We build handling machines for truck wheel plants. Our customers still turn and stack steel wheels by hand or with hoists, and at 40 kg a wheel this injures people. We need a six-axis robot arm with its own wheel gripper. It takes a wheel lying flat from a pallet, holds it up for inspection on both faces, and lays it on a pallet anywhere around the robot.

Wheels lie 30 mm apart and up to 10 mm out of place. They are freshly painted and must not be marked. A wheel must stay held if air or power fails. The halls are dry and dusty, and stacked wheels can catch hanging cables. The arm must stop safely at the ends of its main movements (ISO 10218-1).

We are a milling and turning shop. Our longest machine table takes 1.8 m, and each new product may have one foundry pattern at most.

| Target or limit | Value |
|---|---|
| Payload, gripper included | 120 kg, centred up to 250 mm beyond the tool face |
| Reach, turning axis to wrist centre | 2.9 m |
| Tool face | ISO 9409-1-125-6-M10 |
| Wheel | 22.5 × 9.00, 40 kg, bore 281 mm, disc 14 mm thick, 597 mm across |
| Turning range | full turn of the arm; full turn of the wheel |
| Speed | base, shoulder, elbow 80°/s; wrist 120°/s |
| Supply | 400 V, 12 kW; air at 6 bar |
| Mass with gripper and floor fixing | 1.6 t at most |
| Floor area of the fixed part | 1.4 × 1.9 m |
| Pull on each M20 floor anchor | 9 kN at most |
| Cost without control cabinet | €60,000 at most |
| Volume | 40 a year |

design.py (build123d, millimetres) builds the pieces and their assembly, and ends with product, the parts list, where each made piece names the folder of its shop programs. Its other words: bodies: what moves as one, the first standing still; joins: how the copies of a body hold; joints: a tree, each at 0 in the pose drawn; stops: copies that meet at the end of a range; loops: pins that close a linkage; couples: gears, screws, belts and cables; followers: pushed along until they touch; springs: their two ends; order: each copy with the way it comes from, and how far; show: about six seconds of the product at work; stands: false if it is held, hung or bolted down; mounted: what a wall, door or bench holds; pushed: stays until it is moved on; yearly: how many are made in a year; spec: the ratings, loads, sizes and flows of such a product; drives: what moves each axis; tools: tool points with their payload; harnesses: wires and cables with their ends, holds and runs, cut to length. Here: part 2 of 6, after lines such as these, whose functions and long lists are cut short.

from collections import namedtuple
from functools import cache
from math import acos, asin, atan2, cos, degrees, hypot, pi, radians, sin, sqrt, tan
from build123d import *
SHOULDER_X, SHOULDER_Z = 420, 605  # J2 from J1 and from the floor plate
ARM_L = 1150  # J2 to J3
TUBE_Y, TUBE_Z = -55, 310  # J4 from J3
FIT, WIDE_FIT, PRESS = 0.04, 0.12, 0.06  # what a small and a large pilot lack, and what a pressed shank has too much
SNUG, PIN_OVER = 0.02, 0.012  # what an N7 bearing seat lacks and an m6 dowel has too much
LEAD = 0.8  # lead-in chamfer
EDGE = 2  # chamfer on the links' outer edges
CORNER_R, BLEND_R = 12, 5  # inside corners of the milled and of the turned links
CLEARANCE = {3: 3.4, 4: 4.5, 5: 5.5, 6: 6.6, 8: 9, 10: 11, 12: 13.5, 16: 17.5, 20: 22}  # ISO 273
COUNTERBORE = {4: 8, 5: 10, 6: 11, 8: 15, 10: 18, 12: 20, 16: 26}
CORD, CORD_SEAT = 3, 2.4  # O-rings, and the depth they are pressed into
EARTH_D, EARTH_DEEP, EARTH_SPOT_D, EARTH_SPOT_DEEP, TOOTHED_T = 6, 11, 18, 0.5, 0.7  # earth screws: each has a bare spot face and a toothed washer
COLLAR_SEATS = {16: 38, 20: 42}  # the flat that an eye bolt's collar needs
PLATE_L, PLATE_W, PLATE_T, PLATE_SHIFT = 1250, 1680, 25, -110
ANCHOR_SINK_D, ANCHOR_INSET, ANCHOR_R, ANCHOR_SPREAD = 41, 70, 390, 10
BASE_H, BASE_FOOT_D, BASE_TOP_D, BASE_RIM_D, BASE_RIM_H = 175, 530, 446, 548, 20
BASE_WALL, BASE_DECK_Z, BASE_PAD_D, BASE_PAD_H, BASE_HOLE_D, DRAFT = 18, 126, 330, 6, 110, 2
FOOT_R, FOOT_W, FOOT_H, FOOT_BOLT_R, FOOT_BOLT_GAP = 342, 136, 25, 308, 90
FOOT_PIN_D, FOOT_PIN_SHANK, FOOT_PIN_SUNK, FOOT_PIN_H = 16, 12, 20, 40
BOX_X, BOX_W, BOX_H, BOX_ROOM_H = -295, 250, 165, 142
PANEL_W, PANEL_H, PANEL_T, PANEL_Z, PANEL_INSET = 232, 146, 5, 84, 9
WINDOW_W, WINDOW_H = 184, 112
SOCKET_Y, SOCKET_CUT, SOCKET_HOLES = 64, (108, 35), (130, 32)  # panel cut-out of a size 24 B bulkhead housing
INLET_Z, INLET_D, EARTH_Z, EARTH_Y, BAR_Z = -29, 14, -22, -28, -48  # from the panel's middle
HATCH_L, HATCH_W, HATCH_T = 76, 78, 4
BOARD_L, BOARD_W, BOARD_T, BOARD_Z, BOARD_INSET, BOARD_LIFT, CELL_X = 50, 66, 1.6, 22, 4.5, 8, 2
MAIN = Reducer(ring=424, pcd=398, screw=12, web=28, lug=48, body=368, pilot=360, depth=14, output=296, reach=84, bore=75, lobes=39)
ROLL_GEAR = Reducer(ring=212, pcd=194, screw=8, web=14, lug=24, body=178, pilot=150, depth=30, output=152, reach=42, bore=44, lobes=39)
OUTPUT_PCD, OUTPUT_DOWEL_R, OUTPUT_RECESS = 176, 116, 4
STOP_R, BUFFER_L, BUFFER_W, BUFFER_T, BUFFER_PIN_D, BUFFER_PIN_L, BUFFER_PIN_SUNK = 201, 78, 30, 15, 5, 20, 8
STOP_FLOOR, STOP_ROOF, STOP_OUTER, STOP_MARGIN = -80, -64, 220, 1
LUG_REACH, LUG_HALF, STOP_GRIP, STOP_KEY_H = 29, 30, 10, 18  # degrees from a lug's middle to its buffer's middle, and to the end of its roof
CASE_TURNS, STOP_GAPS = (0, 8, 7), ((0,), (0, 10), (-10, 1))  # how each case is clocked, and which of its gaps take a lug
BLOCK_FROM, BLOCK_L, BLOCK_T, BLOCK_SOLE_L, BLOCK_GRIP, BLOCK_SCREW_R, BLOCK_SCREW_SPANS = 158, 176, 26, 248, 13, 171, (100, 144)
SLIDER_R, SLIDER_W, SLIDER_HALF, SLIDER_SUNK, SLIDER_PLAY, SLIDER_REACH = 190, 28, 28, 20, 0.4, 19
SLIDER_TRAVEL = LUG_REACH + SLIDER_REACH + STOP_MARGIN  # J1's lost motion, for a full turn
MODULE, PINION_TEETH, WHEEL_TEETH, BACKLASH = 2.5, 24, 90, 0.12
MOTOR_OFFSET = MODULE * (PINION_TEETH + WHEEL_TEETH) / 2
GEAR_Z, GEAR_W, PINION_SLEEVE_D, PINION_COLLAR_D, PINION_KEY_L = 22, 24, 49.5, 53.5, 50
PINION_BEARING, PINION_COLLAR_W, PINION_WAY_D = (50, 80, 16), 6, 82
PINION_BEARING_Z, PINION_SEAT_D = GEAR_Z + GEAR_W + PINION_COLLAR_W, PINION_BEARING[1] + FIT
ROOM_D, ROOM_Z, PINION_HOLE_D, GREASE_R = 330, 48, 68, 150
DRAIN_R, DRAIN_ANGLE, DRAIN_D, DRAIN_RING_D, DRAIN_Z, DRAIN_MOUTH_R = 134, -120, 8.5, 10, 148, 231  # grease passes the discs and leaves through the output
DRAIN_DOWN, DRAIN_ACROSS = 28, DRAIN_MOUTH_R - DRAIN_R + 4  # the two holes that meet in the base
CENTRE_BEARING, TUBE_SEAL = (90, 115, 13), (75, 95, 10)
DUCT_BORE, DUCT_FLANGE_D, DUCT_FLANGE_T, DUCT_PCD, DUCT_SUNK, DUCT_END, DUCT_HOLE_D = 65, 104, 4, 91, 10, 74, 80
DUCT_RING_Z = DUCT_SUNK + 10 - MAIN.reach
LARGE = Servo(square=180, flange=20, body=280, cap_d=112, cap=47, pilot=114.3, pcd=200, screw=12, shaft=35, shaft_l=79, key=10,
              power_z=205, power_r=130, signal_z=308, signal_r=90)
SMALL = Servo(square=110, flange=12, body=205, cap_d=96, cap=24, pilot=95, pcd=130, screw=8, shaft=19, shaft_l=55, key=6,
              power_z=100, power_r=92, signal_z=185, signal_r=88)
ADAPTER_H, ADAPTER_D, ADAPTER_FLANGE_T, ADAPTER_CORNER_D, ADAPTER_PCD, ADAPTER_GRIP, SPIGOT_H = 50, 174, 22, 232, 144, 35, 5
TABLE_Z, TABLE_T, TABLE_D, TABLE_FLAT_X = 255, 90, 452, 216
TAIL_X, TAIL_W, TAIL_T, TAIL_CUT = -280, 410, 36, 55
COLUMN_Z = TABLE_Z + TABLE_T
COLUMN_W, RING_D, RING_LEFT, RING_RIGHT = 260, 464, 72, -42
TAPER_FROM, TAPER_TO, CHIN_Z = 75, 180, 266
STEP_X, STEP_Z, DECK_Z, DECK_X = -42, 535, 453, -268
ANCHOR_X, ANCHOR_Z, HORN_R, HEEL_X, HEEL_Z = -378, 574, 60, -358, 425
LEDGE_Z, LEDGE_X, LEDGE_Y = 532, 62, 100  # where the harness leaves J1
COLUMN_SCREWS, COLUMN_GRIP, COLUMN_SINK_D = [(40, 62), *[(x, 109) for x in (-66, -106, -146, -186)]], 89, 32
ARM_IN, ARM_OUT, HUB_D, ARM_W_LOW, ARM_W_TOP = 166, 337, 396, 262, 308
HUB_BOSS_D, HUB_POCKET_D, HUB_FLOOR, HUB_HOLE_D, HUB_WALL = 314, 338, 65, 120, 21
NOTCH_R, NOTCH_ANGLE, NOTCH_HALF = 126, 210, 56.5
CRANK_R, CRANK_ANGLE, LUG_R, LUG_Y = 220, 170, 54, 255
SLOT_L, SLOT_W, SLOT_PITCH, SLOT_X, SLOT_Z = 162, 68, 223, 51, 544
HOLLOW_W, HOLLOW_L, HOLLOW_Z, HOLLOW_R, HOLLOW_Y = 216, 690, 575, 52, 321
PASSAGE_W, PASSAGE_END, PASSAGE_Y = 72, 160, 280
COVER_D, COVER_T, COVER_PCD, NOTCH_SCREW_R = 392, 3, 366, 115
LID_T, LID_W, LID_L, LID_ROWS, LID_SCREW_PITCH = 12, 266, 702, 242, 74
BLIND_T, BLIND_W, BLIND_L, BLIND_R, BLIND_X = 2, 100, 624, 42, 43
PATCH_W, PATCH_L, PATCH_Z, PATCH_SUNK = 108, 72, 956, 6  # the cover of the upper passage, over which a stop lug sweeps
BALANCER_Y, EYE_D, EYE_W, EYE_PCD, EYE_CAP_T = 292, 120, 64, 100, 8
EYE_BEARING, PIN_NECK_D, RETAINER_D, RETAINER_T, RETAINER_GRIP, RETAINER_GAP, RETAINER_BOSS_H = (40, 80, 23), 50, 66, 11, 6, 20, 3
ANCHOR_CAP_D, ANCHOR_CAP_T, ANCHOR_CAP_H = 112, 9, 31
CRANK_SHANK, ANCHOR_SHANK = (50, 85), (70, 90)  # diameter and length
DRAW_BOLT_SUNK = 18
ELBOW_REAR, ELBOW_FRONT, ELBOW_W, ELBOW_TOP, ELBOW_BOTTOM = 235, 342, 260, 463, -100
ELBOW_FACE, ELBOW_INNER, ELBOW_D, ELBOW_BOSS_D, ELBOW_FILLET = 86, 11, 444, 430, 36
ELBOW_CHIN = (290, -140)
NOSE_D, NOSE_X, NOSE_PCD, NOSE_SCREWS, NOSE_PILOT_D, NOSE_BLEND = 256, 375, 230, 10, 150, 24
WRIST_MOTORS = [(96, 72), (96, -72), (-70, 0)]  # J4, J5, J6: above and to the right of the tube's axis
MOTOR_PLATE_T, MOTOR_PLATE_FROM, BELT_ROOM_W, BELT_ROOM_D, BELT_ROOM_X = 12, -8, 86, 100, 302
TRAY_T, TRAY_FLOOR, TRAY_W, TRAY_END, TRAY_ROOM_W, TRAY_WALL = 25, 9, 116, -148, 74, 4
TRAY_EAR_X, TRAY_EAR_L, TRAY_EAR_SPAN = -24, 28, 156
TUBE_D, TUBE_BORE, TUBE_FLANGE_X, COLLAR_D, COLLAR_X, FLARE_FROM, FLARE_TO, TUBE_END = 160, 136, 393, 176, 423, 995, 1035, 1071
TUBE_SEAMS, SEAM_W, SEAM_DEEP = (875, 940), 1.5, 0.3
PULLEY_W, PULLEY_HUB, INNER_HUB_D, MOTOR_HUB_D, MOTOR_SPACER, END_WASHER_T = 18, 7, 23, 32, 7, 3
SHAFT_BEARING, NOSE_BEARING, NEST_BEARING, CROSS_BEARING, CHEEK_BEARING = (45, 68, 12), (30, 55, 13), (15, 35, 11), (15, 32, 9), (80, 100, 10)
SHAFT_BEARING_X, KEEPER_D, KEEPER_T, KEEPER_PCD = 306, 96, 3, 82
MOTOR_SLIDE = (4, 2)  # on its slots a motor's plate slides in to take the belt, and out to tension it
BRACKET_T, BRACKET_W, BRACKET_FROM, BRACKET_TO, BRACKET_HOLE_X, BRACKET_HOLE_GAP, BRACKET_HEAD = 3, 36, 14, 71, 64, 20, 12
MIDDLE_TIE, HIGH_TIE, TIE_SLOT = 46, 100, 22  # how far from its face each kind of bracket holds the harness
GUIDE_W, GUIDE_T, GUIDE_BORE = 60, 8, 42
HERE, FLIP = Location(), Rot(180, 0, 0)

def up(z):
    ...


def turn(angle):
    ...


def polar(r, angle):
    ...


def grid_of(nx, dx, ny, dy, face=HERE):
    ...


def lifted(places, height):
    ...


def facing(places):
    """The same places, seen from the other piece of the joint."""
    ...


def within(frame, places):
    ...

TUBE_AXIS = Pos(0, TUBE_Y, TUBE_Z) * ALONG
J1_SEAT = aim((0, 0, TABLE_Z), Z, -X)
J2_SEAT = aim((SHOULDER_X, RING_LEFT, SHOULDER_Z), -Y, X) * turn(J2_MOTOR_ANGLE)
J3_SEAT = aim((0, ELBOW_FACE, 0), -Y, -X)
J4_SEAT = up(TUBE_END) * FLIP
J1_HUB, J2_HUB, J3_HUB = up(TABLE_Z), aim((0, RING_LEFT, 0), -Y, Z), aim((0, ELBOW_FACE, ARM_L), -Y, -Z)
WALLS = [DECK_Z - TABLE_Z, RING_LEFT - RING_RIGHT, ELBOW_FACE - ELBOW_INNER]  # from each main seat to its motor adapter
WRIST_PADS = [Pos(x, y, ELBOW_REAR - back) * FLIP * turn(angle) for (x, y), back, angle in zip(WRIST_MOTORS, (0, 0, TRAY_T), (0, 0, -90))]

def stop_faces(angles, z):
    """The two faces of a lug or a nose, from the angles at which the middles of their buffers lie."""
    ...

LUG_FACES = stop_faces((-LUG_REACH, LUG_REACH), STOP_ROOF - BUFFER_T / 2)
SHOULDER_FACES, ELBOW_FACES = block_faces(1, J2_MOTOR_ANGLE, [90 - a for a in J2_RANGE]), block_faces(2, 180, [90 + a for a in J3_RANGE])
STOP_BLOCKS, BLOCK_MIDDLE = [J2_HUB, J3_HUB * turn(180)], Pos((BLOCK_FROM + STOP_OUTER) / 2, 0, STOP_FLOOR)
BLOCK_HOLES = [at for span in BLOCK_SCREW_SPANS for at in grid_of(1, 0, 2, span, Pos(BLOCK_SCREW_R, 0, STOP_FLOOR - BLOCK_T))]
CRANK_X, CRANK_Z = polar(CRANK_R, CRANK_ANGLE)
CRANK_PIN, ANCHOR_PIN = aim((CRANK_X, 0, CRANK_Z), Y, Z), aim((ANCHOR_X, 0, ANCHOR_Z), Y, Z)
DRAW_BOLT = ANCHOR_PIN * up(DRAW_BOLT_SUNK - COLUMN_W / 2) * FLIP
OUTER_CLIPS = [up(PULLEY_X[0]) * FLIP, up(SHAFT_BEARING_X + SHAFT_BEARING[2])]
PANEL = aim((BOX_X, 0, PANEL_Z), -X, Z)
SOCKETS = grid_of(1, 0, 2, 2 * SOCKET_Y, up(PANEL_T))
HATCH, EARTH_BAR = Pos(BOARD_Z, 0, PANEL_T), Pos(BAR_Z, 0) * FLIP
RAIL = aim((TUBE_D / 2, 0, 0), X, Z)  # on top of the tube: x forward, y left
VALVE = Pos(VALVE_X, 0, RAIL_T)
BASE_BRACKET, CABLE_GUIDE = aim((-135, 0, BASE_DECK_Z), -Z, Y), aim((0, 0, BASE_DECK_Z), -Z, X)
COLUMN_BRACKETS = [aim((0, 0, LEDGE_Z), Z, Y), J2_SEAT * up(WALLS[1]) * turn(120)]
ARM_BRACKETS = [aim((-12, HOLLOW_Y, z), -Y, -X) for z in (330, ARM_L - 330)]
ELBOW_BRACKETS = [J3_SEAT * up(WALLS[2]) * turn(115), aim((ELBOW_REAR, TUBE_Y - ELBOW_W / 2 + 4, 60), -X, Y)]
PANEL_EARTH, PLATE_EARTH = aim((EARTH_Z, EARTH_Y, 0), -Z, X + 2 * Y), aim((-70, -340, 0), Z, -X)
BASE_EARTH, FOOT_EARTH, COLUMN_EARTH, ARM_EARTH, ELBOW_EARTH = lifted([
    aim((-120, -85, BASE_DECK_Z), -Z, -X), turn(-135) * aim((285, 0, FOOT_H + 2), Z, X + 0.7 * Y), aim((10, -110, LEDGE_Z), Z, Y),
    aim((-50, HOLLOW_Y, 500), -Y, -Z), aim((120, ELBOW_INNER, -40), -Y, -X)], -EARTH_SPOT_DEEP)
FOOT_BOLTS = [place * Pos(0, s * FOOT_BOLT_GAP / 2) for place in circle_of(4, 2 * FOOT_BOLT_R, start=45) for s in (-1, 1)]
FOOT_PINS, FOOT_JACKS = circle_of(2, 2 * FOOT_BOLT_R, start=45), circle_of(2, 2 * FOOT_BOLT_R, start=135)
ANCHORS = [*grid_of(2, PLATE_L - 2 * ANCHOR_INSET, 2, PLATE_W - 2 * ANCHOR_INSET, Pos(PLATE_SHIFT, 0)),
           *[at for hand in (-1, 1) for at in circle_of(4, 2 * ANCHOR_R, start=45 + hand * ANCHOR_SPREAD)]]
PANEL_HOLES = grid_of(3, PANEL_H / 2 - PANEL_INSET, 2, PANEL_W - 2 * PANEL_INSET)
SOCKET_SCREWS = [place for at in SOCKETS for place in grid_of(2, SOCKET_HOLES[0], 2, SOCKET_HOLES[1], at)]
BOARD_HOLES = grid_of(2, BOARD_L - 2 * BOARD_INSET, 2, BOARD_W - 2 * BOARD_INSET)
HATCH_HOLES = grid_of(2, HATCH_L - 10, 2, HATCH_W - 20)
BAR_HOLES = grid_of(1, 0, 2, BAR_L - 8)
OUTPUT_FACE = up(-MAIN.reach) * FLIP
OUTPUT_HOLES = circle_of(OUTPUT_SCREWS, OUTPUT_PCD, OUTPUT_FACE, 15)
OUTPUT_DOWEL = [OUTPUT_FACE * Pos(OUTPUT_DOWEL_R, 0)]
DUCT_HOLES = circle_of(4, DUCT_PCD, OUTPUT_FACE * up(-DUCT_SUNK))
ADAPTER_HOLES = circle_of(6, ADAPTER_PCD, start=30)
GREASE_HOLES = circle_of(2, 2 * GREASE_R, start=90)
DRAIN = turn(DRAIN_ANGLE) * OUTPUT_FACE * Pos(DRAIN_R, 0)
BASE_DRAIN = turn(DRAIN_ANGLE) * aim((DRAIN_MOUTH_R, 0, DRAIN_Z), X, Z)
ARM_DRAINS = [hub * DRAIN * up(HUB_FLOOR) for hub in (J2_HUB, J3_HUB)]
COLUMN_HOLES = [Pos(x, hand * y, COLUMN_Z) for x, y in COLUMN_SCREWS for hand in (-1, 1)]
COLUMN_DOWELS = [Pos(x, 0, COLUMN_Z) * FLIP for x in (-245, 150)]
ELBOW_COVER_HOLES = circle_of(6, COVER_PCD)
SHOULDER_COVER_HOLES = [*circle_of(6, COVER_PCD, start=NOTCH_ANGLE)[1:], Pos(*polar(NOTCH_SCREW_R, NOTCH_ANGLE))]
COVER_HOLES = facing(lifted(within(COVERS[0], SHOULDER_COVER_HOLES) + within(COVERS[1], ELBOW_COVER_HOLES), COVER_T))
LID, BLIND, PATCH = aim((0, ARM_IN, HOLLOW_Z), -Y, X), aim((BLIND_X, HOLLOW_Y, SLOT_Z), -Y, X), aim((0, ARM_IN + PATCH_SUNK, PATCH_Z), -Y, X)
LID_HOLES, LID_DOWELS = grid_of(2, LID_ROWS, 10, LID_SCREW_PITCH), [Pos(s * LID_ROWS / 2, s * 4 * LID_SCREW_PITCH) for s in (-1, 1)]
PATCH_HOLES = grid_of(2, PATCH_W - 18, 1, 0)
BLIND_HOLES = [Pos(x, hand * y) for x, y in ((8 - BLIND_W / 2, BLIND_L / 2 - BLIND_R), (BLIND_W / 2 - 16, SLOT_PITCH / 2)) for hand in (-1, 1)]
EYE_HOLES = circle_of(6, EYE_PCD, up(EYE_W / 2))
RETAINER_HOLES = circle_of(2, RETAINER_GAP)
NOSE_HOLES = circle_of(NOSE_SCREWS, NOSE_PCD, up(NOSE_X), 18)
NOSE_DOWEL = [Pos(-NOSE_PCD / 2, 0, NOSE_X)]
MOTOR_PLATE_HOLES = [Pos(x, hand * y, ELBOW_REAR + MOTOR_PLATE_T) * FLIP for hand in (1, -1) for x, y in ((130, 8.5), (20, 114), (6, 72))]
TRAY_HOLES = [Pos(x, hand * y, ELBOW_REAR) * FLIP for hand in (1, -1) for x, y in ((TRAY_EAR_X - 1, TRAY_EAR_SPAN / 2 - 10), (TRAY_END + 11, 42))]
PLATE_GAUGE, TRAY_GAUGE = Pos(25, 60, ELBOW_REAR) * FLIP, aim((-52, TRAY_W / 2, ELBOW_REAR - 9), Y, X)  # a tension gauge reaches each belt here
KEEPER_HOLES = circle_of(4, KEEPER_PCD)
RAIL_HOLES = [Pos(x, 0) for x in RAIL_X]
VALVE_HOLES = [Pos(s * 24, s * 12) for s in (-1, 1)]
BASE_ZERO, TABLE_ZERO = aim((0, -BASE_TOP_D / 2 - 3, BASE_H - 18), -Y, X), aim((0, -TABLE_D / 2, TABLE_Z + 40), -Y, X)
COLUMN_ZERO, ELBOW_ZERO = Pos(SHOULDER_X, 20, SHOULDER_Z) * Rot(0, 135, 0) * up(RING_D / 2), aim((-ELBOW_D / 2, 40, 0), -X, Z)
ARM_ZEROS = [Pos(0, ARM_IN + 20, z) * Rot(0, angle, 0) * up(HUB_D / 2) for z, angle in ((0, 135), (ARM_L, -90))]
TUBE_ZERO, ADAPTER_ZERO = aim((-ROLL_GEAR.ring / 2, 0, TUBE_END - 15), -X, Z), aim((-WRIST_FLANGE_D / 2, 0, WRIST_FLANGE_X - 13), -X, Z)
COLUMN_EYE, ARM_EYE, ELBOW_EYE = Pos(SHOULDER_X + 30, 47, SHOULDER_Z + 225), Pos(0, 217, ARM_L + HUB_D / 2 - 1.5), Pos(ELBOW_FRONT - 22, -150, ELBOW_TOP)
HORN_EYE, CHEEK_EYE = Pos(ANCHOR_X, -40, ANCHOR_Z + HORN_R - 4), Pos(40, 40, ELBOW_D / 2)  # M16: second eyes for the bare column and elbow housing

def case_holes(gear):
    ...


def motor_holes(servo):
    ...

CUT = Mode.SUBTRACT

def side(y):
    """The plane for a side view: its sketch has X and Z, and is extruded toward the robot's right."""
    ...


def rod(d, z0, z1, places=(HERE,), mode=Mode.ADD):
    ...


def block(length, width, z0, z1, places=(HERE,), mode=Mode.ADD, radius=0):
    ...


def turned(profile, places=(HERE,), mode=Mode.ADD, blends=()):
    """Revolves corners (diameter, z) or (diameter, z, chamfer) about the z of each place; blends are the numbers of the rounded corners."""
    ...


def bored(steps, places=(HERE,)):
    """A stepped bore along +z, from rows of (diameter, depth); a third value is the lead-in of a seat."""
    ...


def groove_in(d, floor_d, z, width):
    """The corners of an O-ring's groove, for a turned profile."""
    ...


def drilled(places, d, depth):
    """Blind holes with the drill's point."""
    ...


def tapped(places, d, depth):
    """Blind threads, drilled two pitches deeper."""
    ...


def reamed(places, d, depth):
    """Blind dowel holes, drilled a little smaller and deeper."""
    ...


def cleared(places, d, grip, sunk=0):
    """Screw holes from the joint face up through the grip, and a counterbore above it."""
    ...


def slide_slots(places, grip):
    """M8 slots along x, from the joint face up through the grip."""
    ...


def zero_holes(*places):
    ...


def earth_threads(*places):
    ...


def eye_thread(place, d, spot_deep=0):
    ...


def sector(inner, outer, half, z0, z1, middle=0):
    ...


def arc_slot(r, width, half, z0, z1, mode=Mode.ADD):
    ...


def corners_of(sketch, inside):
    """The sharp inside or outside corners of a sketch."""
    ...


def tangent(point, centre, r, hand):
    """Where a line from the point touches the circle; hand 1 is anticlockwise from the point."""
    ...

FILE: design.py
def gear_sketch(teeth, z):
    """Involute spur teeth of 20 degrees, the first on +x."""
    r, angle = MODULE * teeth / 2, radians(20)
    base, root, tip = r * cos(angle), r - 1.25 * MODULE, r + MODULE

    def half_tooth(radius):
        roll = acos(min(1, base / radius))
        return degrees((pi * MODULE / 2 - BACKLASH) / (2 * r) + tan(angle) - angle - tan(roll) + roll)

    foot = max(base, root)
    with BuildLine() as tooth:
        for hand in (-1, 1):
            ThreePointArc(*[polar(q, hand * half_tooth(q)) for q in (foot, (foot + tip) / 2, tip)])
            if base > root:
                Line(*[polar(q, hand * half_tooth(q)) for q in (root, base)])
        Line(*[polar(tip, hand * half_tooth(tip)) for hand in (-1, 1)])
        Line(polar(root, half_tooth(root)), polar(root, 360 / teeth - half_tooth(root)))
    with BuildSketch(Plane.XY.offset(z)) as gear:
        make_face([turn(360 * k / teeth) * edge for k in range(teeth) for edge in tooth.edges()])
    return gear.sketch


def gear_room(seat, wall, case_turn=0):
    """What a housing has for a main reducer: pilot, gear room, bearing and seal seats, case threads and grease holes."""
    bearing_z = ROOM_Z + CENTRE_BEARING[2]
    bored([(MAIN.pilot, MAIN.depth + 1, LEAD), (ROOM_D, ROOM_Z), (CENTRE_BEARING[1] - SNUG, bearing_z, LEAD), (CENTRE_BEARING[1] - 8, bearing_z + 1),
           (TUBE_SEAL[1], bearing_z + 1 + TUBE_SEAL[2], LEAD), (DUCT_HOLE_D, wall)], [seat])
    rod(PINION_HOLE_D, 0, wall, [seat * Pos(MOTOR_OFFSET, 0)], CUT)
    tapped(within(seat * turn(case_turn), case_holes(MAIN)), MAIN.screw, 26)
    plugs = within(seat * up(wall), GREASE_HOLES)
    rod(8.5, ROOM_Z - wall, 0, plugs, CUT)
    rod(10, -14, 0, plugs, CUT)


def pinion_seat(seat, mouth):
    """The bore in which a pinion's support bearing floats, so that it comes out with the motor."""
    bored([(PINION_SEAT_D, mouth - PINION_BEARING_Z + 1, LEAD)], [seat * Pos(MOTOR_OFFSET, 0, mouth) * FLIP])


def motor_pilot(face):
    """The bore for a large motor's or an adapter's pilot, with the step for its O-ring."""
    bored([(LARGE.pilot + 8, CORD_SEAT), (LARGE.pilot, SPIGOT_H + 1, 0.5)], [face * FLIP])


def output_seat(hub, grip, hole_d):
    """What a link has for the output of a main reducer: recess, cable hole, screw holes, dowel, and the seat of the grease drain's O-ring."""
    bored([(MAIN.output, OUTPUT_RECESS, LEAD), (hole_d, OUTPUT_RECESS + grip)], [hub * OUTPUT_FACE * up(-OUTPUT_RECESS)])
    cleared(within(hub, OUTPUT_HOLES), 16, grip)
    reamed(facing(within(hub, OUTPUT_DOWEL)), 12, 16)
    rod(DRAIN_RING_D + 2 * CORD + 1, 0, CORD_SEAT, [hub * DRAIN], CUT)


# ---------------------------------------------------------------- made pieces: base
def make_floor_plate():
    with BuildPart() as plate:
        block(PLATE_L, PLATE_W, -PLATE_T, 0, [Pos(PLATE_SHIFT, 0)], radius=10)
        bored([(CLEARANCE[20], PLATE_T, (ANCHOR_SINK_D - CLEARANCE[20]) / 2)], facing(ANCHORS))
        tapped([PLATE_EARTH], EARTH_D, EARTH_DEEP)
        rod(20, -PLATE_T, 0, FOOT_BOLTS, CUT)
        rod(FOOT_PIN_SHANK, -PLATE_T, 0, FOOT_PINS, CUT)
    return plate.part


def base_casting(stock=0):
    """The base as it leaves the sand, open below, with stock on the faces that are milled."""
    roof = BASE_DECK_Z + BASE_PAD_H
    with BuildPart() as casting:
        turned([(0, -stock), (BASE_RIM_D + stock / 10, -stock), (BASE_RIM_D - BASE_RIM_H / 10, BASE_RIM_H, 3), (BASE_FOOT_D, BASE_RIM_H, 3),
                (BASE_TOP_D, BASE_H - 8), (BASE_TOP_D - 16 - 2 * stock, BASE_H + stock), (0, BASE_H + stock)])
        spread = 2 * stock * tan(radians(DRAFT))
        with BuildSketch(Plane.XY.offset(-stock)):
            RectangleRounded(2 * FOOT_R + spread, FOOT_W + spread, 24 + spread / 2, rotation=45)
        feet = extrude(amount=FOOT_H + 2 + stock, taper=DRAFT)
        mirror(feet, Plane.XZ)
        box_l = 5.5 - BOX_X
        with BuildSketch(Plane.XY.offset(-stock)):
            with Locations((-box_l / 2, 0)):
                RectangleRounded(box_l + spread / 2, BOX_W + spread / 2, 10 + spread / 4)
        extrude(amount=BOX_H + stock, taper=DRAFT / 2)
        roots = casting.edges().filter_by(GeomType.CIRCLE).filter_by_position(Axis.Z, FOOT_H + 1.9, FOOT_H + 2.1)
        fillet([edge for edge in roots if edge.radius > BASE_TOP_D / 2], BLEND_R)
        turned([(0, -stock), (BASE_FOOT_D - 2 * BASE_WALL + stock / 2, -stock), (BASE_FOOT_D - 2 * BASE_WALL - roof / 2, roof, 8),
                (BASE_PAD_D + 2 * BASE_PAD_H, roof), (BASE_PAD_D - 2 * stock, BASE_DECK_Z - stock), (0, BASE_DECK_Z - stock)], mode=CUT)
        room_l = -BOX_X - BASE_WALL - BASE_PAD_D / 2 - 10
        with BuildPart(mode=CUT) as room:
            with BuildSketch(Plane.XY.offset(-stock)):
                with Locations((BOX_X + BASE_WALL + room_l / 2, 0)):
                    RectangleRounded(room_l + spread, WINDOW_W + 20 + spread, 12 + spread / 2)
            extrude(amount=BOX_ROOM_H + stock, taper=DRAFT)
            fillet(room.faces().sort_by(Axis.Z)[-1].edges(), BLEND_R)
    return casting.part


def make_base():
    with BuildPart() as base:
        add(base_casting())
        block(2 * BOX_H, 2 * BOX_W, 0, 20, [PANEL], CUT)
        block(WINDOW_H, WINDOW_W, -BASE_WALL - 6, 0, [PANEL], CUT, CORNER_R)
        output_seat(J1_HUB, TABLE_Z - MAIN.reach - BASE_DECK_Z, BASE_HOLE_D)
        cleared(FOOT_BOLTS, 20, FOOT_H)
        rod(40, FOOT_H, FOOT_H + 2, FOOT_BOLTS, CUT)  # spot faces
        bored([(FOOT_PIN_D, FOOT_H + 2, 1)], FOOT_PINS)
        rod(16, 0, FOOT_H + 2, FOOT_JACKS, CUT)
        arc_slot(SLIDER_R, SLIDER_W + SLIDER_PLAY, SLIDER_HALF + SLIDER_TRAVEL, BASE_H - SLIDER_SUNK, BASE_H, CUT)
        zero_holes(BASE_ZERO)
        tapped(within(PANEL, PANEL_HOLES), 6, 12)
        bracket_threads([BASE_BRACKET, CABLE_GUIDE])
        earth_threads(BASE_EARTH, FOOT_EARTH)
        drilled([J1_HUB * DRAIN * FLIP], DRAIN_D, DRAIN_DOWN)
        drilled([BASE_DRAIN], DRAIN_D, DRAIN_ACROSS)
        rod(10, -18, 0, [BASE_DRAIN], CUT)
    return base.part


def make_connector_panel():
    with BuildPart() as panel:
        block(PANEL_H, PANEL_W, 0, PANEL_T, radius=5)
        block(*SOCKET_CUT, -PANEL_T, 0, SOCKETS, CUT, 2)
        cleared(PANEL_HOLES, 6, PANEL_T)
        rod(INLET_D + 0.5, 0, PANEL_T, [Pos(INLET_Z, 0)], CUT)
        rod(4, -PANEL_T, 0, SOCKET_SCREWS, CUT)
        block(BOARD_L + 4, BOARD_W + 4, -PANEL_T, 0, [HATCH], CUT, 3)
        rod(4, -PANEL_T, 0, within(HATCH, HATCH_HOLES), CUT)
        rod(4, -PANEL_T, 0, within(EARTH_BAR, BAR_HOLES), CUT)
        rod(EARTH_D, -PANEL_T, 0, [PANEL_EARTH], CUT)
    return panel.part


def make_battery_hatch():
    """Brings the battery board out for a change of cell"""
    with BuildPart() as hatch:
        block(HATCH_L, HATCH_W, 0, HATCH_T, radius=5)
        cleared(HATCH_HOLES, 4, HATCH_T)
        rod(3, 0, HATCH_T, BOARD_HOLES, CUT)
    return hatch.part


def make_battery_board():
    """Keeps the turn counts of the six encoders while the cabinet is off"""
    with BuildPart() as board:
        block(BOARD_L, BOARD_W, 0, BOARD_T)
        rod(3.2, 0, BOARD_T, BOARD_HOLES, CUT)
        rod(2.6, 0, BOARD_T, [Pos(CELL_X + s * 6, s * 23.2) for s in (-1, 1)], CUT)  # pegs of the AA holder
    return board.part


def bracket_holes(brackets):
    return [place for at in brackets for place in grid_of(1, 0, 2, BRACKET_HOLE_GAP, at * Pos(BRACKET_HOLE_X, 0))]


def bracket_threads(brackets):
    tapped(bracket_holes(brackets), 5, 11)


def cable_bracket(tie_z):
    """An angle with a waist and a slot for cable ties"""
    inner, top = BRACKET_FROM + BRACKET_T, tie_z + BRACKET_HEAD
    with BuildPart() as bracket:
        with BuildSketch(side(BRACKET_W / 2)) as angle:
            Polygon((BRACKET_FROM, 0), (BRACKET_TO, 0), (BRACKET_TO, BRACKET_T), (inner, BRACKET_T), (inner, top), (BRACKET_FROM, top), align=None)
            fillet(corners_of(angle, inside=True), BRACKET_T)
            fillet(angle.vertices().sort_by_distance((0, 0, 0))[0], 2 * BRACKET_T)
        extrude(amount=BRACKET_W)
        with BuildSketch(Plane.YZ):
            with Locations((-BRACKET_W / 2, tie_z), (BRACKET_W / 2, tie_z)):
                SlotOverall(20, 10)
            with Locations((0, tie_z - TIE_SLOT)):
                SlotOverall(14, 5)
        extrude(amount=BRACKET_TO, mode=CUT)
        cleared(bracket_holes([HERE]), 5, BRACKET_T)
    return bracket.part


def make_cable_bracket():
    return cable_bracket(MIDDLE_TIE)


def make_high_bracket():
    return cable_bracket(HIGH_TIE)


def make_cable_guide():
    """Keeps the harness on J1's axis, clear of the duct and the floor, and lets it twist"""
    with BuildPart() as guide:
        block(BRACKET_TO + GUIDE_W / 2, GUIDE_W, 0, GUIDE_T, [Pos((BRACKET_TO - GUIDE_W / 2) / 2, 0)], radius=CORNER_R)
        turned([(0, 0), (GUIDE_BORE + 2 * EDGE, 0), (GUIDE_BORE, EDGE), (GUIDE_BORE, GUIDE_T - EDGE), (GUIDE_BORE + 2 * EDGE, GUIDE_T), (0, GUIDE_T)], mode=CUT)
        cleared(bracket_holes([HERE]), 5, GUIDE_T)
    return guide.part


# ---------------------------------------------------------------- made pieces: the three main drives
def make_cable_duct():
    """Leads the harness through a main reducer and its grease"""
    seat = DUCT_SUNK - MAIN.reach
    mouth, d = seat - DUCT_FLANGE_T, MAIN.bore - FIT
    groove = groove_in(d, MAIN.bore - 2 * CORD_SEAT, DUCT_RING_Z, 4)
    with BuildPart() as duct:
        turned([(DUCT_BORE, mouth, 1.5), (DUCT_FLANGE_D, mouth, 0.5), (DUCT_FLANGE_D, seat), (d, seat), *groove,
                (d, DUCT_END, 1.5), (DUCT_BORE, DUCT_END, 1.5)])
        cleared(DUCT_HOLES, 5, DUCT_FLANGE_T)
    return duct.part


def make_motor_adapter():
    under = ADAPTER_H - ADAPTER_FLANGE_T
    with BuildPart() as adapter:
        turned([(PINION_WAY_D, -SPIGOT_H), (LARGE.pilot - 2 * FIT, -SPIGOT_H, 0.5), (LARGE.pilot - 2 * FIT, 0), (ADAPTER_D, 0, LEAD), (ADAPTER_D, under),
                (ADAPTER_CORNER_D, under), (ADAPTER_CORNER_D, ADAPTER_H), (PINION_WAY_D, ADAPTER_H)])
        block(LARGE.square, LARGE.square, -SPIGOT_H, ADAPTER_H, mode=Mode.INTERSECT)
        motor_pilot(up(ADAPTER_H))
        cleared(ADAPTER_HOLES, 10, ADAPTER_GRIP, ADAPTER_H - ADAPTER_GRIP)
        rod(LARGE.screw, under, ADAPTER_H, motor_holes(LARGE), CUT)
    return adapter.part


def case_gap(gear):
    """The width of the gaps between the screws of a reducer's case."""
    return round(gear.pcd / 9.5)


def make_stop_lug():
    """Its key takes the blow into the reducer's case. Set in another gap, it shortens the joint's range in steps of 22.5 degrees"""
    bottom = STOP_ROOF - BUFFER_T
    with BuildPart() as lug:
        sector(MAIN.body / 2 + 3, STOP_OUTER, LUG_HALF, bottom, STOP_KEY_H - MAIN.lug)
        block(3 * STOP_OUTER, STOP_R, -MAIN.lug, 0, grid_of(1, 0, 2, STOP_R + case_gap(MAIN) - WIDE_FIT), CUT)
        block(2 * BUFFER_W, BUFFER_T, 0, BUFFER_L, LUG_FACES, CUT)
        cleared(lifted([case_holes(MAIN)[k] for k in (0, -1)], MAIN.lug), MAIN.screw, STOP_GRIP, -bottom - MAIN.lug - STOP_GRIP)
        drilled(LUG_FACES, BUFFER_PIN_D, BUFFER_PIN_SUNK)
    return lug.part


def make_stop_buffer():
    """A length of flat bar, pushed on a spring pin"""
    with BuildPart() as buffer:
        block(BUFFER_W, BUFFER_T, 0, BUFFER_L)
        drilled([FLIP], BUFFER_PIN_D, BUFFER_PIN_L - BUFFER_PIN_SUNK + 1)
    return buffer.part


def stop_nose(faces, z0, z1):
    """Its two faces are as wide as a buffer's end."""
    corners = [(face * Pos(hand * s * BUFFER_W / 2, 0)).position for face, hand in zip(faces, (1, -1)) for s in (-1, 1)]
    with BuildSketch(Plane.XY.offset(z0)) as plan:
        Polygon(*[(corner.X, corner.Y) for corner in corners], align=None)
    extrude(plan.sketch, amount=z1 - z0)


def stop_block(faces, proud=0):
    """Let into the upper arm, whose pocket takes the blow. Where it stands proud, a longer sole lies under its buffers"""
    width = STOP_OUTER - BLOCK_FROM
    with BuildPart() as stop:
        block(width, BLOCK_L, -BLOCK_T, 0, [BLOCK_MIDDLE], radius=CORNER_R)
        if proud:
            block(width, BLOCK_SOLE_L, -proud, 0, [BLOCK_MIDDLE], radius=CORNER_R)
        stop_nose(faces, STOP_FLOOR, STOP_FLOOR + BUFFER_T)
        cleared(BLOCK_HOLES, 12, BLOCK_GRIP, BLOCK_T - BLOCK_GRIP)
        drilled(faces, BUFFER_PIN_D, BUFFER_PIN_SUNK)
    return stop.part


def make_shoulder_stop():
    return stop_block(SHOULDER_FACES, ARM_IN - RING_LEFT + STOP_FLOOR - 0.5)


def make_elbow_stop():
    with BuildPart() as stop:
        add(stop_block(ELBOW_FACES))
        rod(ELBOW_D, STOP_FLOOR - BLOCK_T, 0, mode=Mode.INTERSECT)  # flush with the elbow housing's rim
    return stop.part


def make_stop_slider():
    """J1's buffers drag it along a groove in the base, to the groove's end. Two ledges under the reducer's case keep it from tipping"""
    faces = stop_faces((-SLIDER_REACH, SLIDER_REACH), 0)
    with BuildPart() as slider:
        stop_nose(faces, 0, SLIDER_PLAY)
        arc_slot(SLIDER_R, SLIDER_W, SLIDER_HALF, 0, SLIDER_PLAY, Mode.INTERSECT)  # beyond the foot, the nose clears the base
        stop_nose(faces, SLIDER_PLAY, BUFFER_T)
        arc_slot(SLIDER_R, SLIDER_W, SLIDER_HALF, -SLIDER_SUNK, 0)
        for hand in (-1, 1):
            sector(SLIDER_R - SLIDER_W / 2, MAIN.body / 2, SLIDER_HALF / 4, 0, OUTPUT_RECESS - SLIDER_PLAY, hand * 0.75 * SLIDER_HALF)
    return slider.part


def pinion_tip(wall):
    """The z of a pinion's toothed end, from its motor's flange."""
    return GEAR_Z - wall - ADAPTER_H


def pinion(wall):
    """A sleeve that is keyed to the motor shaft and drawn against its shoulder by a screw through the teeth"""
    tip, mouth, floor = pinion_tip(wall), -SPIGOT_H - 1, -LARGE.shaft_l - 1
    relief, collar, journal = mouth - PINION_KEY_L, tip + GEAR_W + PINION_COLLAR_W, PINION_BEARING[0]
    with BuildPart() as gear:
        extrude(gear_sketch(PINION_TEETH, tip), amount=GEAR_W)
        turned([(0, tip + GEAR_W), (PINION_COLLAR_D, tip + GEAR_W), (PINION_COLLAR_D, collar), (journal, collar), (journal, collar + PINION_BEARING[2]),
                (PINION_SLEEVE_D, collar + PINION_BEARING[2] + 1), (PINION_SLEEVE_D, mouth, LEAD), (0, mouth)])
        bored([(LARGE.shaft, mouth - floor, LEAD)], [up(mouth) * FLIP])
        rod(LARGE.shaft + 9, relief - 8, relief, mode=CUT)  # run-out for the keyway
        block(6.6, LARGE.key, relief, mouth, [Pos(LARGE.shaft / 2, 0)], CUT)  # DIN 6885
        rod(CLEARANCE[12], tip, floor, mode=CUT)
        rod(COUNTERBORE[12], tip, tip + 13, mode=CUT)
    return gear.part


def make_swing_pinion():
    return pinion(WALLS[0])


def make_shoulder_pinion():
    return pinion(WALLS[1])


def make_elbow_pinion():
    return pinion(WALLS[2])


# ---------------------------------------------------------------- made pieces: turntable and shoulder
def make_turntable():
    with BuildPart() as table:
        rod(TABLE_D, TABLE_Z, COLUMN_Z - TAIL_T)
        with BuildSketch(Plane.XY.offset(COLUMN_Z - TAIL_T)) as top:
            Rectangle(-TAIL_X, TAIL_W, align=(Align.MAX, Align.CENTER))
            chamfer(top.vertices().group_by(Axis.X)[0], TAIL_CUT)
            Circle(TABLE_D / 2)
            fillet(corners_of(top, inside=True), 5 * CORNER_R)
        extrude(amount=TAIL_T)
        split(bisect_by=Plane.YZ.offset(TABLE_FLAT_X), keep=Keep.BOTTOM)
        chamfer(table.faces().sort_by(Axis.Z)[-1].edges(), EDGE)
        gear_room(J1_SEAT, TABLE_T)
        rod(PINION_WAY_D + 2 * CORD, TABLE_T - CORD_SEAT, TABLE_T, [J1_SEAT * Pos(MOTOR_OFFSET, 0)], CUT)
        pinion_seat(J1_SEAT, TABLE_T - CORD_SEAT)
        tapped(COLUMN_HOLES, 16, 31)
        reamed(facing(COLUMN_DOWELS), 12, 15)
        zero_holes(TABLE_ZERO)
    return table.part


def make_column():
    """Carries the J2 ring in front, the J1 motor on its deck and the balancer's horn behind."""
    ring, horn = (SHOULDER_X, SHOULDER_Z), (ANCHOR_X, ANCHOR_Z)
    chin, step, deck, heel = (TABLE_FLAT_X + CORNER_R, CHIN_Z), (STEP_X, STEP_Z), (DECK_X, DECK_Z), (HEEL_X, HEEL_Z)
    half, nose = COLUMN_W / 2, SHOULDER_X + RING_D
    with BuildPart() as column:
        with BuildSketch(side(half)) as outline:
            Polygon((HEEL_X, COLUMN_Z), (chin[0], COLUMN_Z), chin, tangent(chin, ring, RING_D / 2, 1), tangent(step, ring, RING_D / 2, -1), step,
                    (STEP_X, DECK_Z), deck, tangent(deck, horn, HORN_R, 1), tangent(heel, horn, HORN_R, -1), heel, align=None)
            with Locations(ring):
                Circle(RING_D / 2)
            with Locations(horn):
                Circle(HORN_R)
            fillet(corners_of(outline, inside=True), CORNER_R)
        extrude(amount=COLUMN_W)
        with BuildSketch() as flanks:
            for wide, narrow in ((half, RING_LEFT), (-half, RING_RIGHT)):
                Polygon((TAPER_FROM, wide), (TAPER_TO, narrow), (nose, narrow), (nose, wide), align=None)
            fillet(flanks.vertices().group_by(Axis.X)[1], 5 * CORNER_R)
        extrude(amount=SHOULDER_Z + RING_D, mode=CUT)
        block(2 * LEDGE_X, COLUMN_W, LEDGE_Z, SHOULDER_Z + RING_D, [Pos(0, LEDGE_Y - half)], CUT, HOLLOW_R)
        rod(DUCT_BORE, COLUMN_Z, LEDGE_Z, mode=CUT)
        rod(PINION_WAY_D, COLUMN_Z, DECK_Z, [Pos(-MOTOR_OFFSET, 0)], CUT)
        gear_room(J2_SEAT, WALLS[1], CASE_TURNS[1])
        pinion_seat(J2_SEAT, WALLS[1] - SPIGOT_H - 1)
        for pad in (J1_SEAT * Pos(MOTOR_OFFSET, 0, WALLS[0]), J2_SEAT * Pos(MOTOR_OFFSET, 0, WALLS[1])):
            motor_pilot(pad)
            tapped(within(pad, ADAPTER_HOLES), 10, 18)
        bored([(ANCHOR_SHANK[0], ANCHOR_SHANK[1] + 2, LEAD)], [ANCHOR_PIN * up(half) * FLIP])
        cleared([DRAW_BOLT * up(DRAW_BOLT_SUNK - COLUMN_W)], 16, COLUMN_W - DRAW_BOLT_SUNK, DRAW_BOLT_SUNK)
        cleared(COLUMN_HOLES, 16, COLUMN_GRIP)
        rod(COLUMN_SINK_D, COLUMN_GRIP, LEDGE_Z - COLUMN_Z, COLUMN_HOLES, CUT)
        reamed(COLUMN_DOWELS, 12, 16)
        bracket_threads(COLUMN_BRACKETS)
        earth_threads(COLUMN_EARTH)
        eye_thread(COLUMN_EYE, 20, spot_deep=8)
        eye_thread(HORN_EYE, 16, spot_deep=8)
        zero_holes(COLUMN_ZERO)
    return column.part


def balancer_pin(shank, face_y, collar_d, draw_holes, thread):
    """z = 0 is the middle of the eye's bearing. The shank is pressed in, and screws from behind draw the collar tight."""
    bore, _, width = EYE_BEARING
    face, collar = face_y - BALANCER_Y, -EYE_W / 2 - 1
    with BuildPart() as pin:
        turned([(0, face - shank[1]), (shank[0] + PRESS, face - shank[1], 1), (shank[0] + PRESS, face), (collar_d, face), (collar_d, collar, 1),
                (PIN_NECK_D, collar),
                (PIN_NECK_D, -width / 2), (bore, -width / 2), (bore, width / 2 - 0.5, 1), (0, width / 2 - 0.5)])
        tapped(lifted(RETAINER_HOLES, width / 2 - 0.5), 8, 16)
        tapped(facing(lifted(draw_holes, face - shank[1])), thread, 2 * thread)
    return pin.part


def make_anchor_pin():
    return balancer_pin(ANCHOR_SHANK, COLUMN_W / 2, 2 * HORN_R - 2, [HERE], 16)


def make_crank_pin():
    return balancer_pin(CRANK_SHANK, LUG_Y, RETAINER_D, RETAINER_HOLES, 8)


def make_pin_retainer():
    with BuildPart() as retainer:
        turned([(0, 0), (PIN_NECK_D - 1, 0), (PIN_NECK_D - 1, RETAINER_BOSS_H), (RETAINER_D, RETAINER_BOSS_H), (RETAINER_D, RETAINER_T, 1), (0, RETAINER_T)])
        cleared(RETAINER_HOLES, 8, RETAINER_GRIP, RETAINER_T - RETAINER_GRIP)
    return retainer.part


def make_anchor_cap():
    """Clamps the bearing on the anchor pin, and laps over the balancer's eye so that this can't come off."""
    under = ANCHOR_CAP_H - ANCHOR_CAP_T
    with BuildPart() as cap:
        turned([(0, 0), (PIN_NECK_D - 1, 0), (PIN_NECK_D - 1, RETAINER_BOSS_H), (RETAINER_D, RETAINER_BOSS_H, LEAD), (RETAINER_D, under),
                (ANCHOR_CAP_D, under), (ANCHOR_CAP_D, ANCHOR_CAP_H, 1), (0, ANCHOR_CAP_H)])
        cleared(RETAINER_HOLES, 8, ANCHOR_CAP_H)
    return cap.part


def make_eye_cap():
    _, outside, width = EYE_BEARING
    face = EYE_W / 2
    with BuildPart() as cap:
        turned([(0, face), (outside - 10, face), (outside - 10, width / 2), (outside - FIT, width / 2, LEAD), (outside - FIT, face), (EYE_D, face),
                (EYE_D, face + EYE_CAP_T, 1), (0, face + EYE_CAP_T)])
        cleared(EYE_HOLES, 8, EYE_CAP_T)
    return cap.part


# ---------------------------------------------------------------- made pieces: upper arm
def notch_sketch(wall=0):
    """The sector of the lower hub in which the balancer's eye and rod swing."""
    half = NOTCH_HALF + degrees(wall / NOTCH_R)
    with BuildSketch() as sector:
        Polygon((0, 0), *[polar(HUB_D, NOTCH_ANGLE + a) for a in (-half, 0, half)], align=None)
        Circle(NOTCH_R - wall, mode=CUT)
    return sector.sketch


def arm_sketch(y, lug=False, boss=False):
    crank = (CRANK_X, CRANK_Z)
    above, below = polar(HUB_D / 2 - 2, CRANK_ANGLE - 30), polar(NOTCH_R - 2, CRANK_ANGLE + 22)
    with BuildSketch(side(y)) as outline:
        Polygon((-ARM_W_LOW / 2, 0), (ARM_W_LOW / 2, 0), (ARM_W_TOP / 2, ARM_L), (-ARM_W_TOP / 2, ARM_L), align=None)
        with Locations((0, 0), (0, ARM_L)):
            Circle(HUB_D / 2)
        add(notch_sketch(), mode=CUT)
        if lug:
            Polygon((0, 0), above, tangent(above, crank, LUG_R, 1), tangent(below, crank, LUG_R, -1), below, align=None)
            with Locations(crank):
                Circle(LUG_R)
        if boss:
            Circle(HUB_BOSS_D / 2)
        fillet(corners_of(outline, inside=True), CORNER_R)
    return outline.sketch

def make_upper_arm():
    """A deep channel, milled hollow from the inner side, which the arm lid closes to a box."""
    low_floor, top_floor = RING_LEFT + MAIN.reach + HUB_FLOOR, ELBOW_FACE + MAIN.reach + HUB_FLOOR
    with BuildPart() as arm:
        extrude(arm_sketch(ARM_OUT), amount=ARM_OUT - LUG_Y)
        chamfer(arm.faces().sort_by(Axis.Y)[-1].edges(), EDGE)
        extrude(arm_sketch(LUG_Y, lug=True), amount=LUG_Y - low_floor)
        extrude(arm_sketch(low_floor, lug=True, boss=True), amount=low_floor - ARM_IN)
        rod(HUB_BOSS_D - 2, OUTPUT_RECESS - MAIN.reach, RING_LEFT - ARM_IN, [J2_HUB])
        with BuildSketch(side(ARM_OUT)) as pocket:
            Circle(HUB_POCKET_D / 2)
            add(notch_sketch(HUB_WALL), mode=CUT)
            fillet(corners_of(pocket, inside=False), CORNER_R)
        extrude(amount=ARM_OUT - low_floor, mode=CUT)
        with BuildSketch(side(ARM_OUT)):
            with Locations((0, ARM_L)):
                Circle(HUB_POCKET_D / 2)
        extrude(amount=ARM_OUT - top_floor, mode=CUT)
        block(HOLLOW_W, HOLLOW_L, ARM_IN - HOLLOW_Y, 0, [LID], CUT, HOLLOW_R)
        block(PASSAGE_W, ARM_L - 2 * PASSAGE_END, ARM_IN - PASSAGE_Y, 0, [up(ARM_L / 2 - HOLLOW_Z) * LID], CUT, CORNER_R)
        block(PATCH_W + 1, PATCH_L + 1, 0, PATCH_SUNK, [PATCH], CUT, CORNER_R)
        with BuildSketch(side(ARM_OUT)):
            with Locations((SLOT_X, SLOT_Z)), GridLocations(0, SLOT_PITCH, 1, 3):
                SlotOverall(SLOT_L, SLOT_W, rotation=90)
        extrude(amount=ARM_OUT - HOLLOW_Y, mode=CUT)
        for hub in (J2_HUB, J3_HUB):
            output_seat(hub, HUB_FLOOR, HUB_HOLE_D)
        bored([(CRANK_SHANK[0], LUG_Y - ARM_IN, LEAD)], [CRANK_PIN * up(LUG_Y) * FLIP])
        tapped(COVER_HOLES, 5, 12)
        tapped(within(LID, LID_HOLES), 10, 26)
        reamed(within(LID, LID_DOWELS), 10, 30 - LID_T)
        tapped(within(PATCH, PATCH_HOLES), 5, 10)
        block(STOP_OUTER - BLOCK_FROM + WIDE_FIT, BLOCK_L + WIDE_FIT, -BLOCK_T, 0, [at * BLOCK_MIDDLE for at in STOP_BLOCKS], CUT, CORNER_R)
        tapped([at * hole for at in STOP_BLOCKS for hole in BLOCK_HOLES], 12, 25)
        rod(DRAIN_D, -HUB_FLOOR, 0, ARM_DRAINS, CUT)
        rod(10, -14, 0, ARM_DRAINS, CUT)
        tapped(within(BLIND, BLIND_HOLES), 5, 10)
        bracket_threads(ARM_BRACKETS)
        earth_threads(ARM_EARTH)
        block(HUB_D, 2 * (ARM_EYE.position.Y - ARM_IN) + COLLAR_SEATS[20], 0, EDGE, [Pos(0, ARM_IN, ARM_EYE.position.Z)], CUT)
        eye_thread(ARM_EYE, 20)
        zero_holes(*ARM_ZEROS)
    return arm.part


def make_arm_lid():
    """The upper arm's fourth wall. At 3500 Nm of twist each screw passes 3.3 kN by friction, of the 6 kN that it can"""
    with BuildPart() as lid:
        block(LID_W, LID_L, 0, LID_T, radius=10)
        cleared(LID_HOLES, 10, LID_T)
        rod(10, 0, LID_T, LID_DOWELS, CUT)
    return lid.part


def make_passage_cover():
    """Shuts the harness in between the arm lid and the J3 reducer"""
    with BuildPart() as cover:
        block(PATCH_W, PATCH_L, 0, BLIND_T, radius=CORNER_R)
        cleared(PATCH_HOLES, 5, BLIND_T)
    return cover.part


def make_slot_blind():
    """Closes the three slots from inside."""
    with BuildPart() as blind:
        block(BLIND_W, BLIND_L, 0, BLIND_T, radius=30)
        cleared(BLIND_HOLES, 5, BLIND_T)
    return blind.part


def make_shoulder_cover():
    with BuildPart() as cover:
        with BuildSketch() as outline:
            Circle(COVER_D / 2)
            add(notch_sketch(EDGE), mode=CUT)
            fillet(corners_of(outline, inside=True), CORNER_R)
            fillet(corners_of(outline, inside=False), 4)
        extrude(amount=COVER_T)
        cleared(SHOULDER_COVER_HOLES, 5, COVER_T)
    return cover.part


def make_elbow_cover():
    with BuildPart() as cover:
        rod(COVER_D, 0, COVER_T)
        cleared(ELBOW_COVER_HOLES, 5, COVER_T)
    return cover.part


# ---------------------------------------------------------------- made pieces: elbow and forearm
def elbow_nose():
    """The seat of the forearm tube. Its blend runs out at the sides of the front plate."""
    foot = NOSE_D / 2 + NOSE_BLEND
    with BuildPart() as nose:
        turned([(0, ELBOW_FRONT), (2 * foot, ELBOW_FRONT), (NOSE_D, ELBOW_FRONT + NOSE_BLEND), (NOSE_D, NOSE_X, LEAD), (0, NOSE_X)])
        with Locations(up(ELBOW_FRONT + NOSE_BLEND)):
            Torus(foot, NOSE_BLEND, mode=CUT)
        block(3 * foot, ELBOW_W, ELBOW_FRONT, NOSE_X, mode=Mode.INTERSECT)
    return nose.part


def make_elbow_housing():
    """An angle: the round side plate sits on the J3 reducer, and the front plate holds the three wrist belts."""
    left, r, belt_face = TUBE_Y + ELBOW_W / 2, ELBOW_D / 2, ELBOW_REAR + MOTOR_PLATE_T
    with BuildPart() as housing:
        with BuildSketch(side(left)) as outline:
            Polygon((0, r), (ELBOW_REAR, r), (ELBOW_REAR, ELBOW_TOP), (ELBOW_FRONT, ELBOW_TOP), (ELBOW_FRONT, ELBOW_BOTTOM), ELBOW_CHIN,
                    tangent(ELBOW_CHIN, (0, 0), r, -1), align=None)
            Circle(r)
            fillet(corners_of(outline, inside=True), ELBOW_FILLET)
        extrude(amount=ELBOW_W)
        with BuildSketch(side(ELBOW_INNER)):
            Rectangle(2 * ELBOW_REAR, 2 * ELBOW_TOP)
        extrude(amount=ELBOW_W, mode=CUT)
        turned([(0, 0), (ELBOW_BOSS_D, 0, EDGE), (ELBOW_BOSS_D, ELBOW_FACE - left), (0, ELBOW_FACE - left)], [J3_SEAT])
        add(TUBE_AXIS * elbow_nose())
        gear_room(J3_SEAT, WALLS[2], CASE_TURNS[2])
        pinion_seat(J3_SEAT, WALLS[2] - SPIGOT_H - 1)
        pad = J3_SEAT * Pos(MOTOR_OFFSET, 0, WALLS[2])
        motor_pilot(pad)
        tapped(within(pad, ADAPTER_HOLES), 10, 18)
        block(ELBOW_W, 2 * ELBOW_W, ELBOW_REAR, belt_face, [TUBE_AXIS * Pos(MOTOR_PLATE_FROM - MOTOR_SLIDE[0] + ELBOW_W / 2, 0)], CUT)
        with BuildSketch(Plane(TUBE_AXIS * up(ELBOW_REAR))):
            for x, y in WRIST_MOTORS:
                SlotCenterPoint((x / 2, y / 2), (x, y), BELT_ROOM_W)
            Circle(BELT_ROOM_D / 2)
        extrude(amount=BELT_ROOM_X - ELBOW_REAR, mode=CUT)
        seat = NOSE_X - SHAFT_BEARING_X
        bored([(NOSE_PILOT_D, SPIGOT_H + 1, LEAD), (KEEPER_D + 4, seat - SHAFT_BEARING[2]), (SHAFT_BEARING[1] - SNUG / 2, seat, LEAD),
               (SHAFT_BEARING[1] - 6, NOSE_X - BELT_ROOM_X)], [TUBE_AXIS * up(NOSE_X) * FLIP])
        tapped(within(TUBE_AXIS * OUTER_CLIPS[1], KEEPER_HOLES), 5, 11)
        tapped(within(TUBE_AXIS, NOSE_HOLES), 12, 26)
        reamed(within(TUBE_AXIS, NOSE_DOWEL), 8, 10)
        tapped(within(TUBE_AXIS, MOTOR_PLATE_HOLES + TRAY_HOLES), 8, 21)
        bracket_threads(ELBOW_BRACKETS)
        earth_threads(ELBOW_EARTH)
        eye_thread(ELBOW_EYE, 20)
        eye_thread(CHEEK_EYE, 16)
        zero_holes(ELBOW_ZERO)
    return housing.part


def make_motor_plate():
    """Carries one of the upper wrist motors on its pilot, and slides on slots to tension the belt"""
    face, height = ELBOW_REAR + MOTOR_PLATE_T, ELBOW_TOP - TUBE_Z - MOTOR_PLATE_FROM
    with BuildPart() as plate:
        block(height, ELBOW_W / 2 - 0.4, ELBOW_REAR, face, [Pos(MOTOR_PLATE_FROM + height / 2, ELBOW_W / 4)])
        rod(TRAY_ROOM_W + TRAY_WALL, ELBOW_REAR, face, mode=CUT)
        bored([(SMALL.pilot, MOTOR_PLATE_T, 0.5)], [WRIST_PADS[0] * FLIP, WRIST_PADS[0] * up(-MOTOR_PLATE_T)])
        rod(SMALL.screw, -MOTOR_PLATE_T, 0, within(WRIST_PADS[0], motor_holes(SMALL)), CUT)
        rod(10, -MOTOR_PLATE_T, 0, [PLATE_GAUGE], CUT)
        slide_slots(MOTOR_PLATE_HOLES[:3], MOTOR_PLATE_T)
    return plate.part


def make_motor_tray():
    """Sets the J6 motor back into its belt's plane, houses that belt, and slides on slots to tension it"""
    back, motor_x = ELBOW_REAR - TRAY_T, WRIST_MOTORS[2][0]
    with BuildPart() as tray:
        with BuildSketch(Plane.XY.offset(back)) as outline:
            with Locations((TRAY_EAR_X, 0)):
                Rectangle(TRAY_EAR_X - TRAY_END, TRAY_W, align=(Align.MAX, Align.CENTER))
                Rectangle(TRAY_EAR_L, TRAY_EAR_SPAN)
            Circle(TRAY_ROOM_W / 2 + TRAY_WALL)
            fillet(corners_of(outline, inside=False), 4)
            fillet(corners_of(outline, inside=True), 7)
        extrude(amount=TRAY_T)
        with BuildSketch(Plane.XY.offset(back + TRAY_FLOOR)):
            SlotCenterPoint((motor_x / 2, 0), (0, 0), TRAY_ROOM_W)
        extrude(amount=TRAY_T, mode=CUT)
        rod(MOTOR_HUB_D, back + 2.5, ELBOW_REAR, mode=CUT)  # room for the inner shaft's end
        bored([(SMALL.pilot, TRAY_T, 0.5)], [WRIST_PADS[2] * FLIP])
        tapped(within(WRIST_PADS[2], motor_holes(SMALL)), SMALL.screw, 14)
        rod(10, -20, 0, [TRAY_GAUGE], CUT)
        slide_slots(TRAY_HOLES, TRAY_T)
    return tray.part


def make_bearing_keeper():
    """Holds the outer shaft's bearing against its shoulder"""
    with BuildPart() as keeper:
        rod(KEEPER_D, 0, KEEPER_T)
        rod(SHAFT_BEARING[1] - 6, 0, KEEPER_T, mode=CUT)
        cleared(KEEPER_HOLES, 5, KEEPER_T)
    return keeper.part


def tube_blank():
    with BuildPart() as blank:
        turned([(TUBE_BORE, NOSE_X - SPIGOT_H), (NOSE_PILOT_D - WIDE_FIT, NOSE_X - SPIGOT_H, LEAD), (NOSE_PILOT_D - WIDE_FIT, NOSE_X), (NOSE_D, NOSE_X, LEAD),
                (NOSE_D, TUBE_FLANGE_X, EDGE), (COLLAR_D, TUBE_FLANGE_X), (COLLAR_D, COLLAR_X), (TUBE_D, COLLAR_X + 20), (TUBE_D, FLARE_FROM),
                (ROLL_GEAR.ring, FLARE_TO), (ROLL_GEAR.ring, TUBE_END, LEAD), (TUBE_BORE, TUBE_END)], blends=(5, 7, 8))
        bored([(ROLL_GEAR.pilot, ROLL_GEAR.depth + 1, LEAD)], [J4_SEAT])
    return blank.part


def make_forearm_tube():
    with BuildPart() as tube:
        add(tube_blank())
        turned(groove_in(COLLAR_D, TUBE_D - 2 * SEAM_DEEP, 0, SEAM_W), [up(x) for x in TUBE_SEAMS], CUT)
        zero_holes(TUBE_ZERO)
        cleared(NOSE_HOLES, 12, TUBE_FLANGE_X - NOSE_X)
        rod(8, 0, TUBE_FLANGE_X - NOSE_X, NOSE_DOWEL, CUT)
        tapped(within(J4_SEAT, case_holes(ROLL_GEAR)), ROLL_GEAR.screw, 19)
        rod(6, -20, 0, within(RAIL, RAIL_HOLES), CUT)
        rod(4, -25, 0, within(RAIL * VALVE, VALVE_HOLES), CUT)
    return tube.part
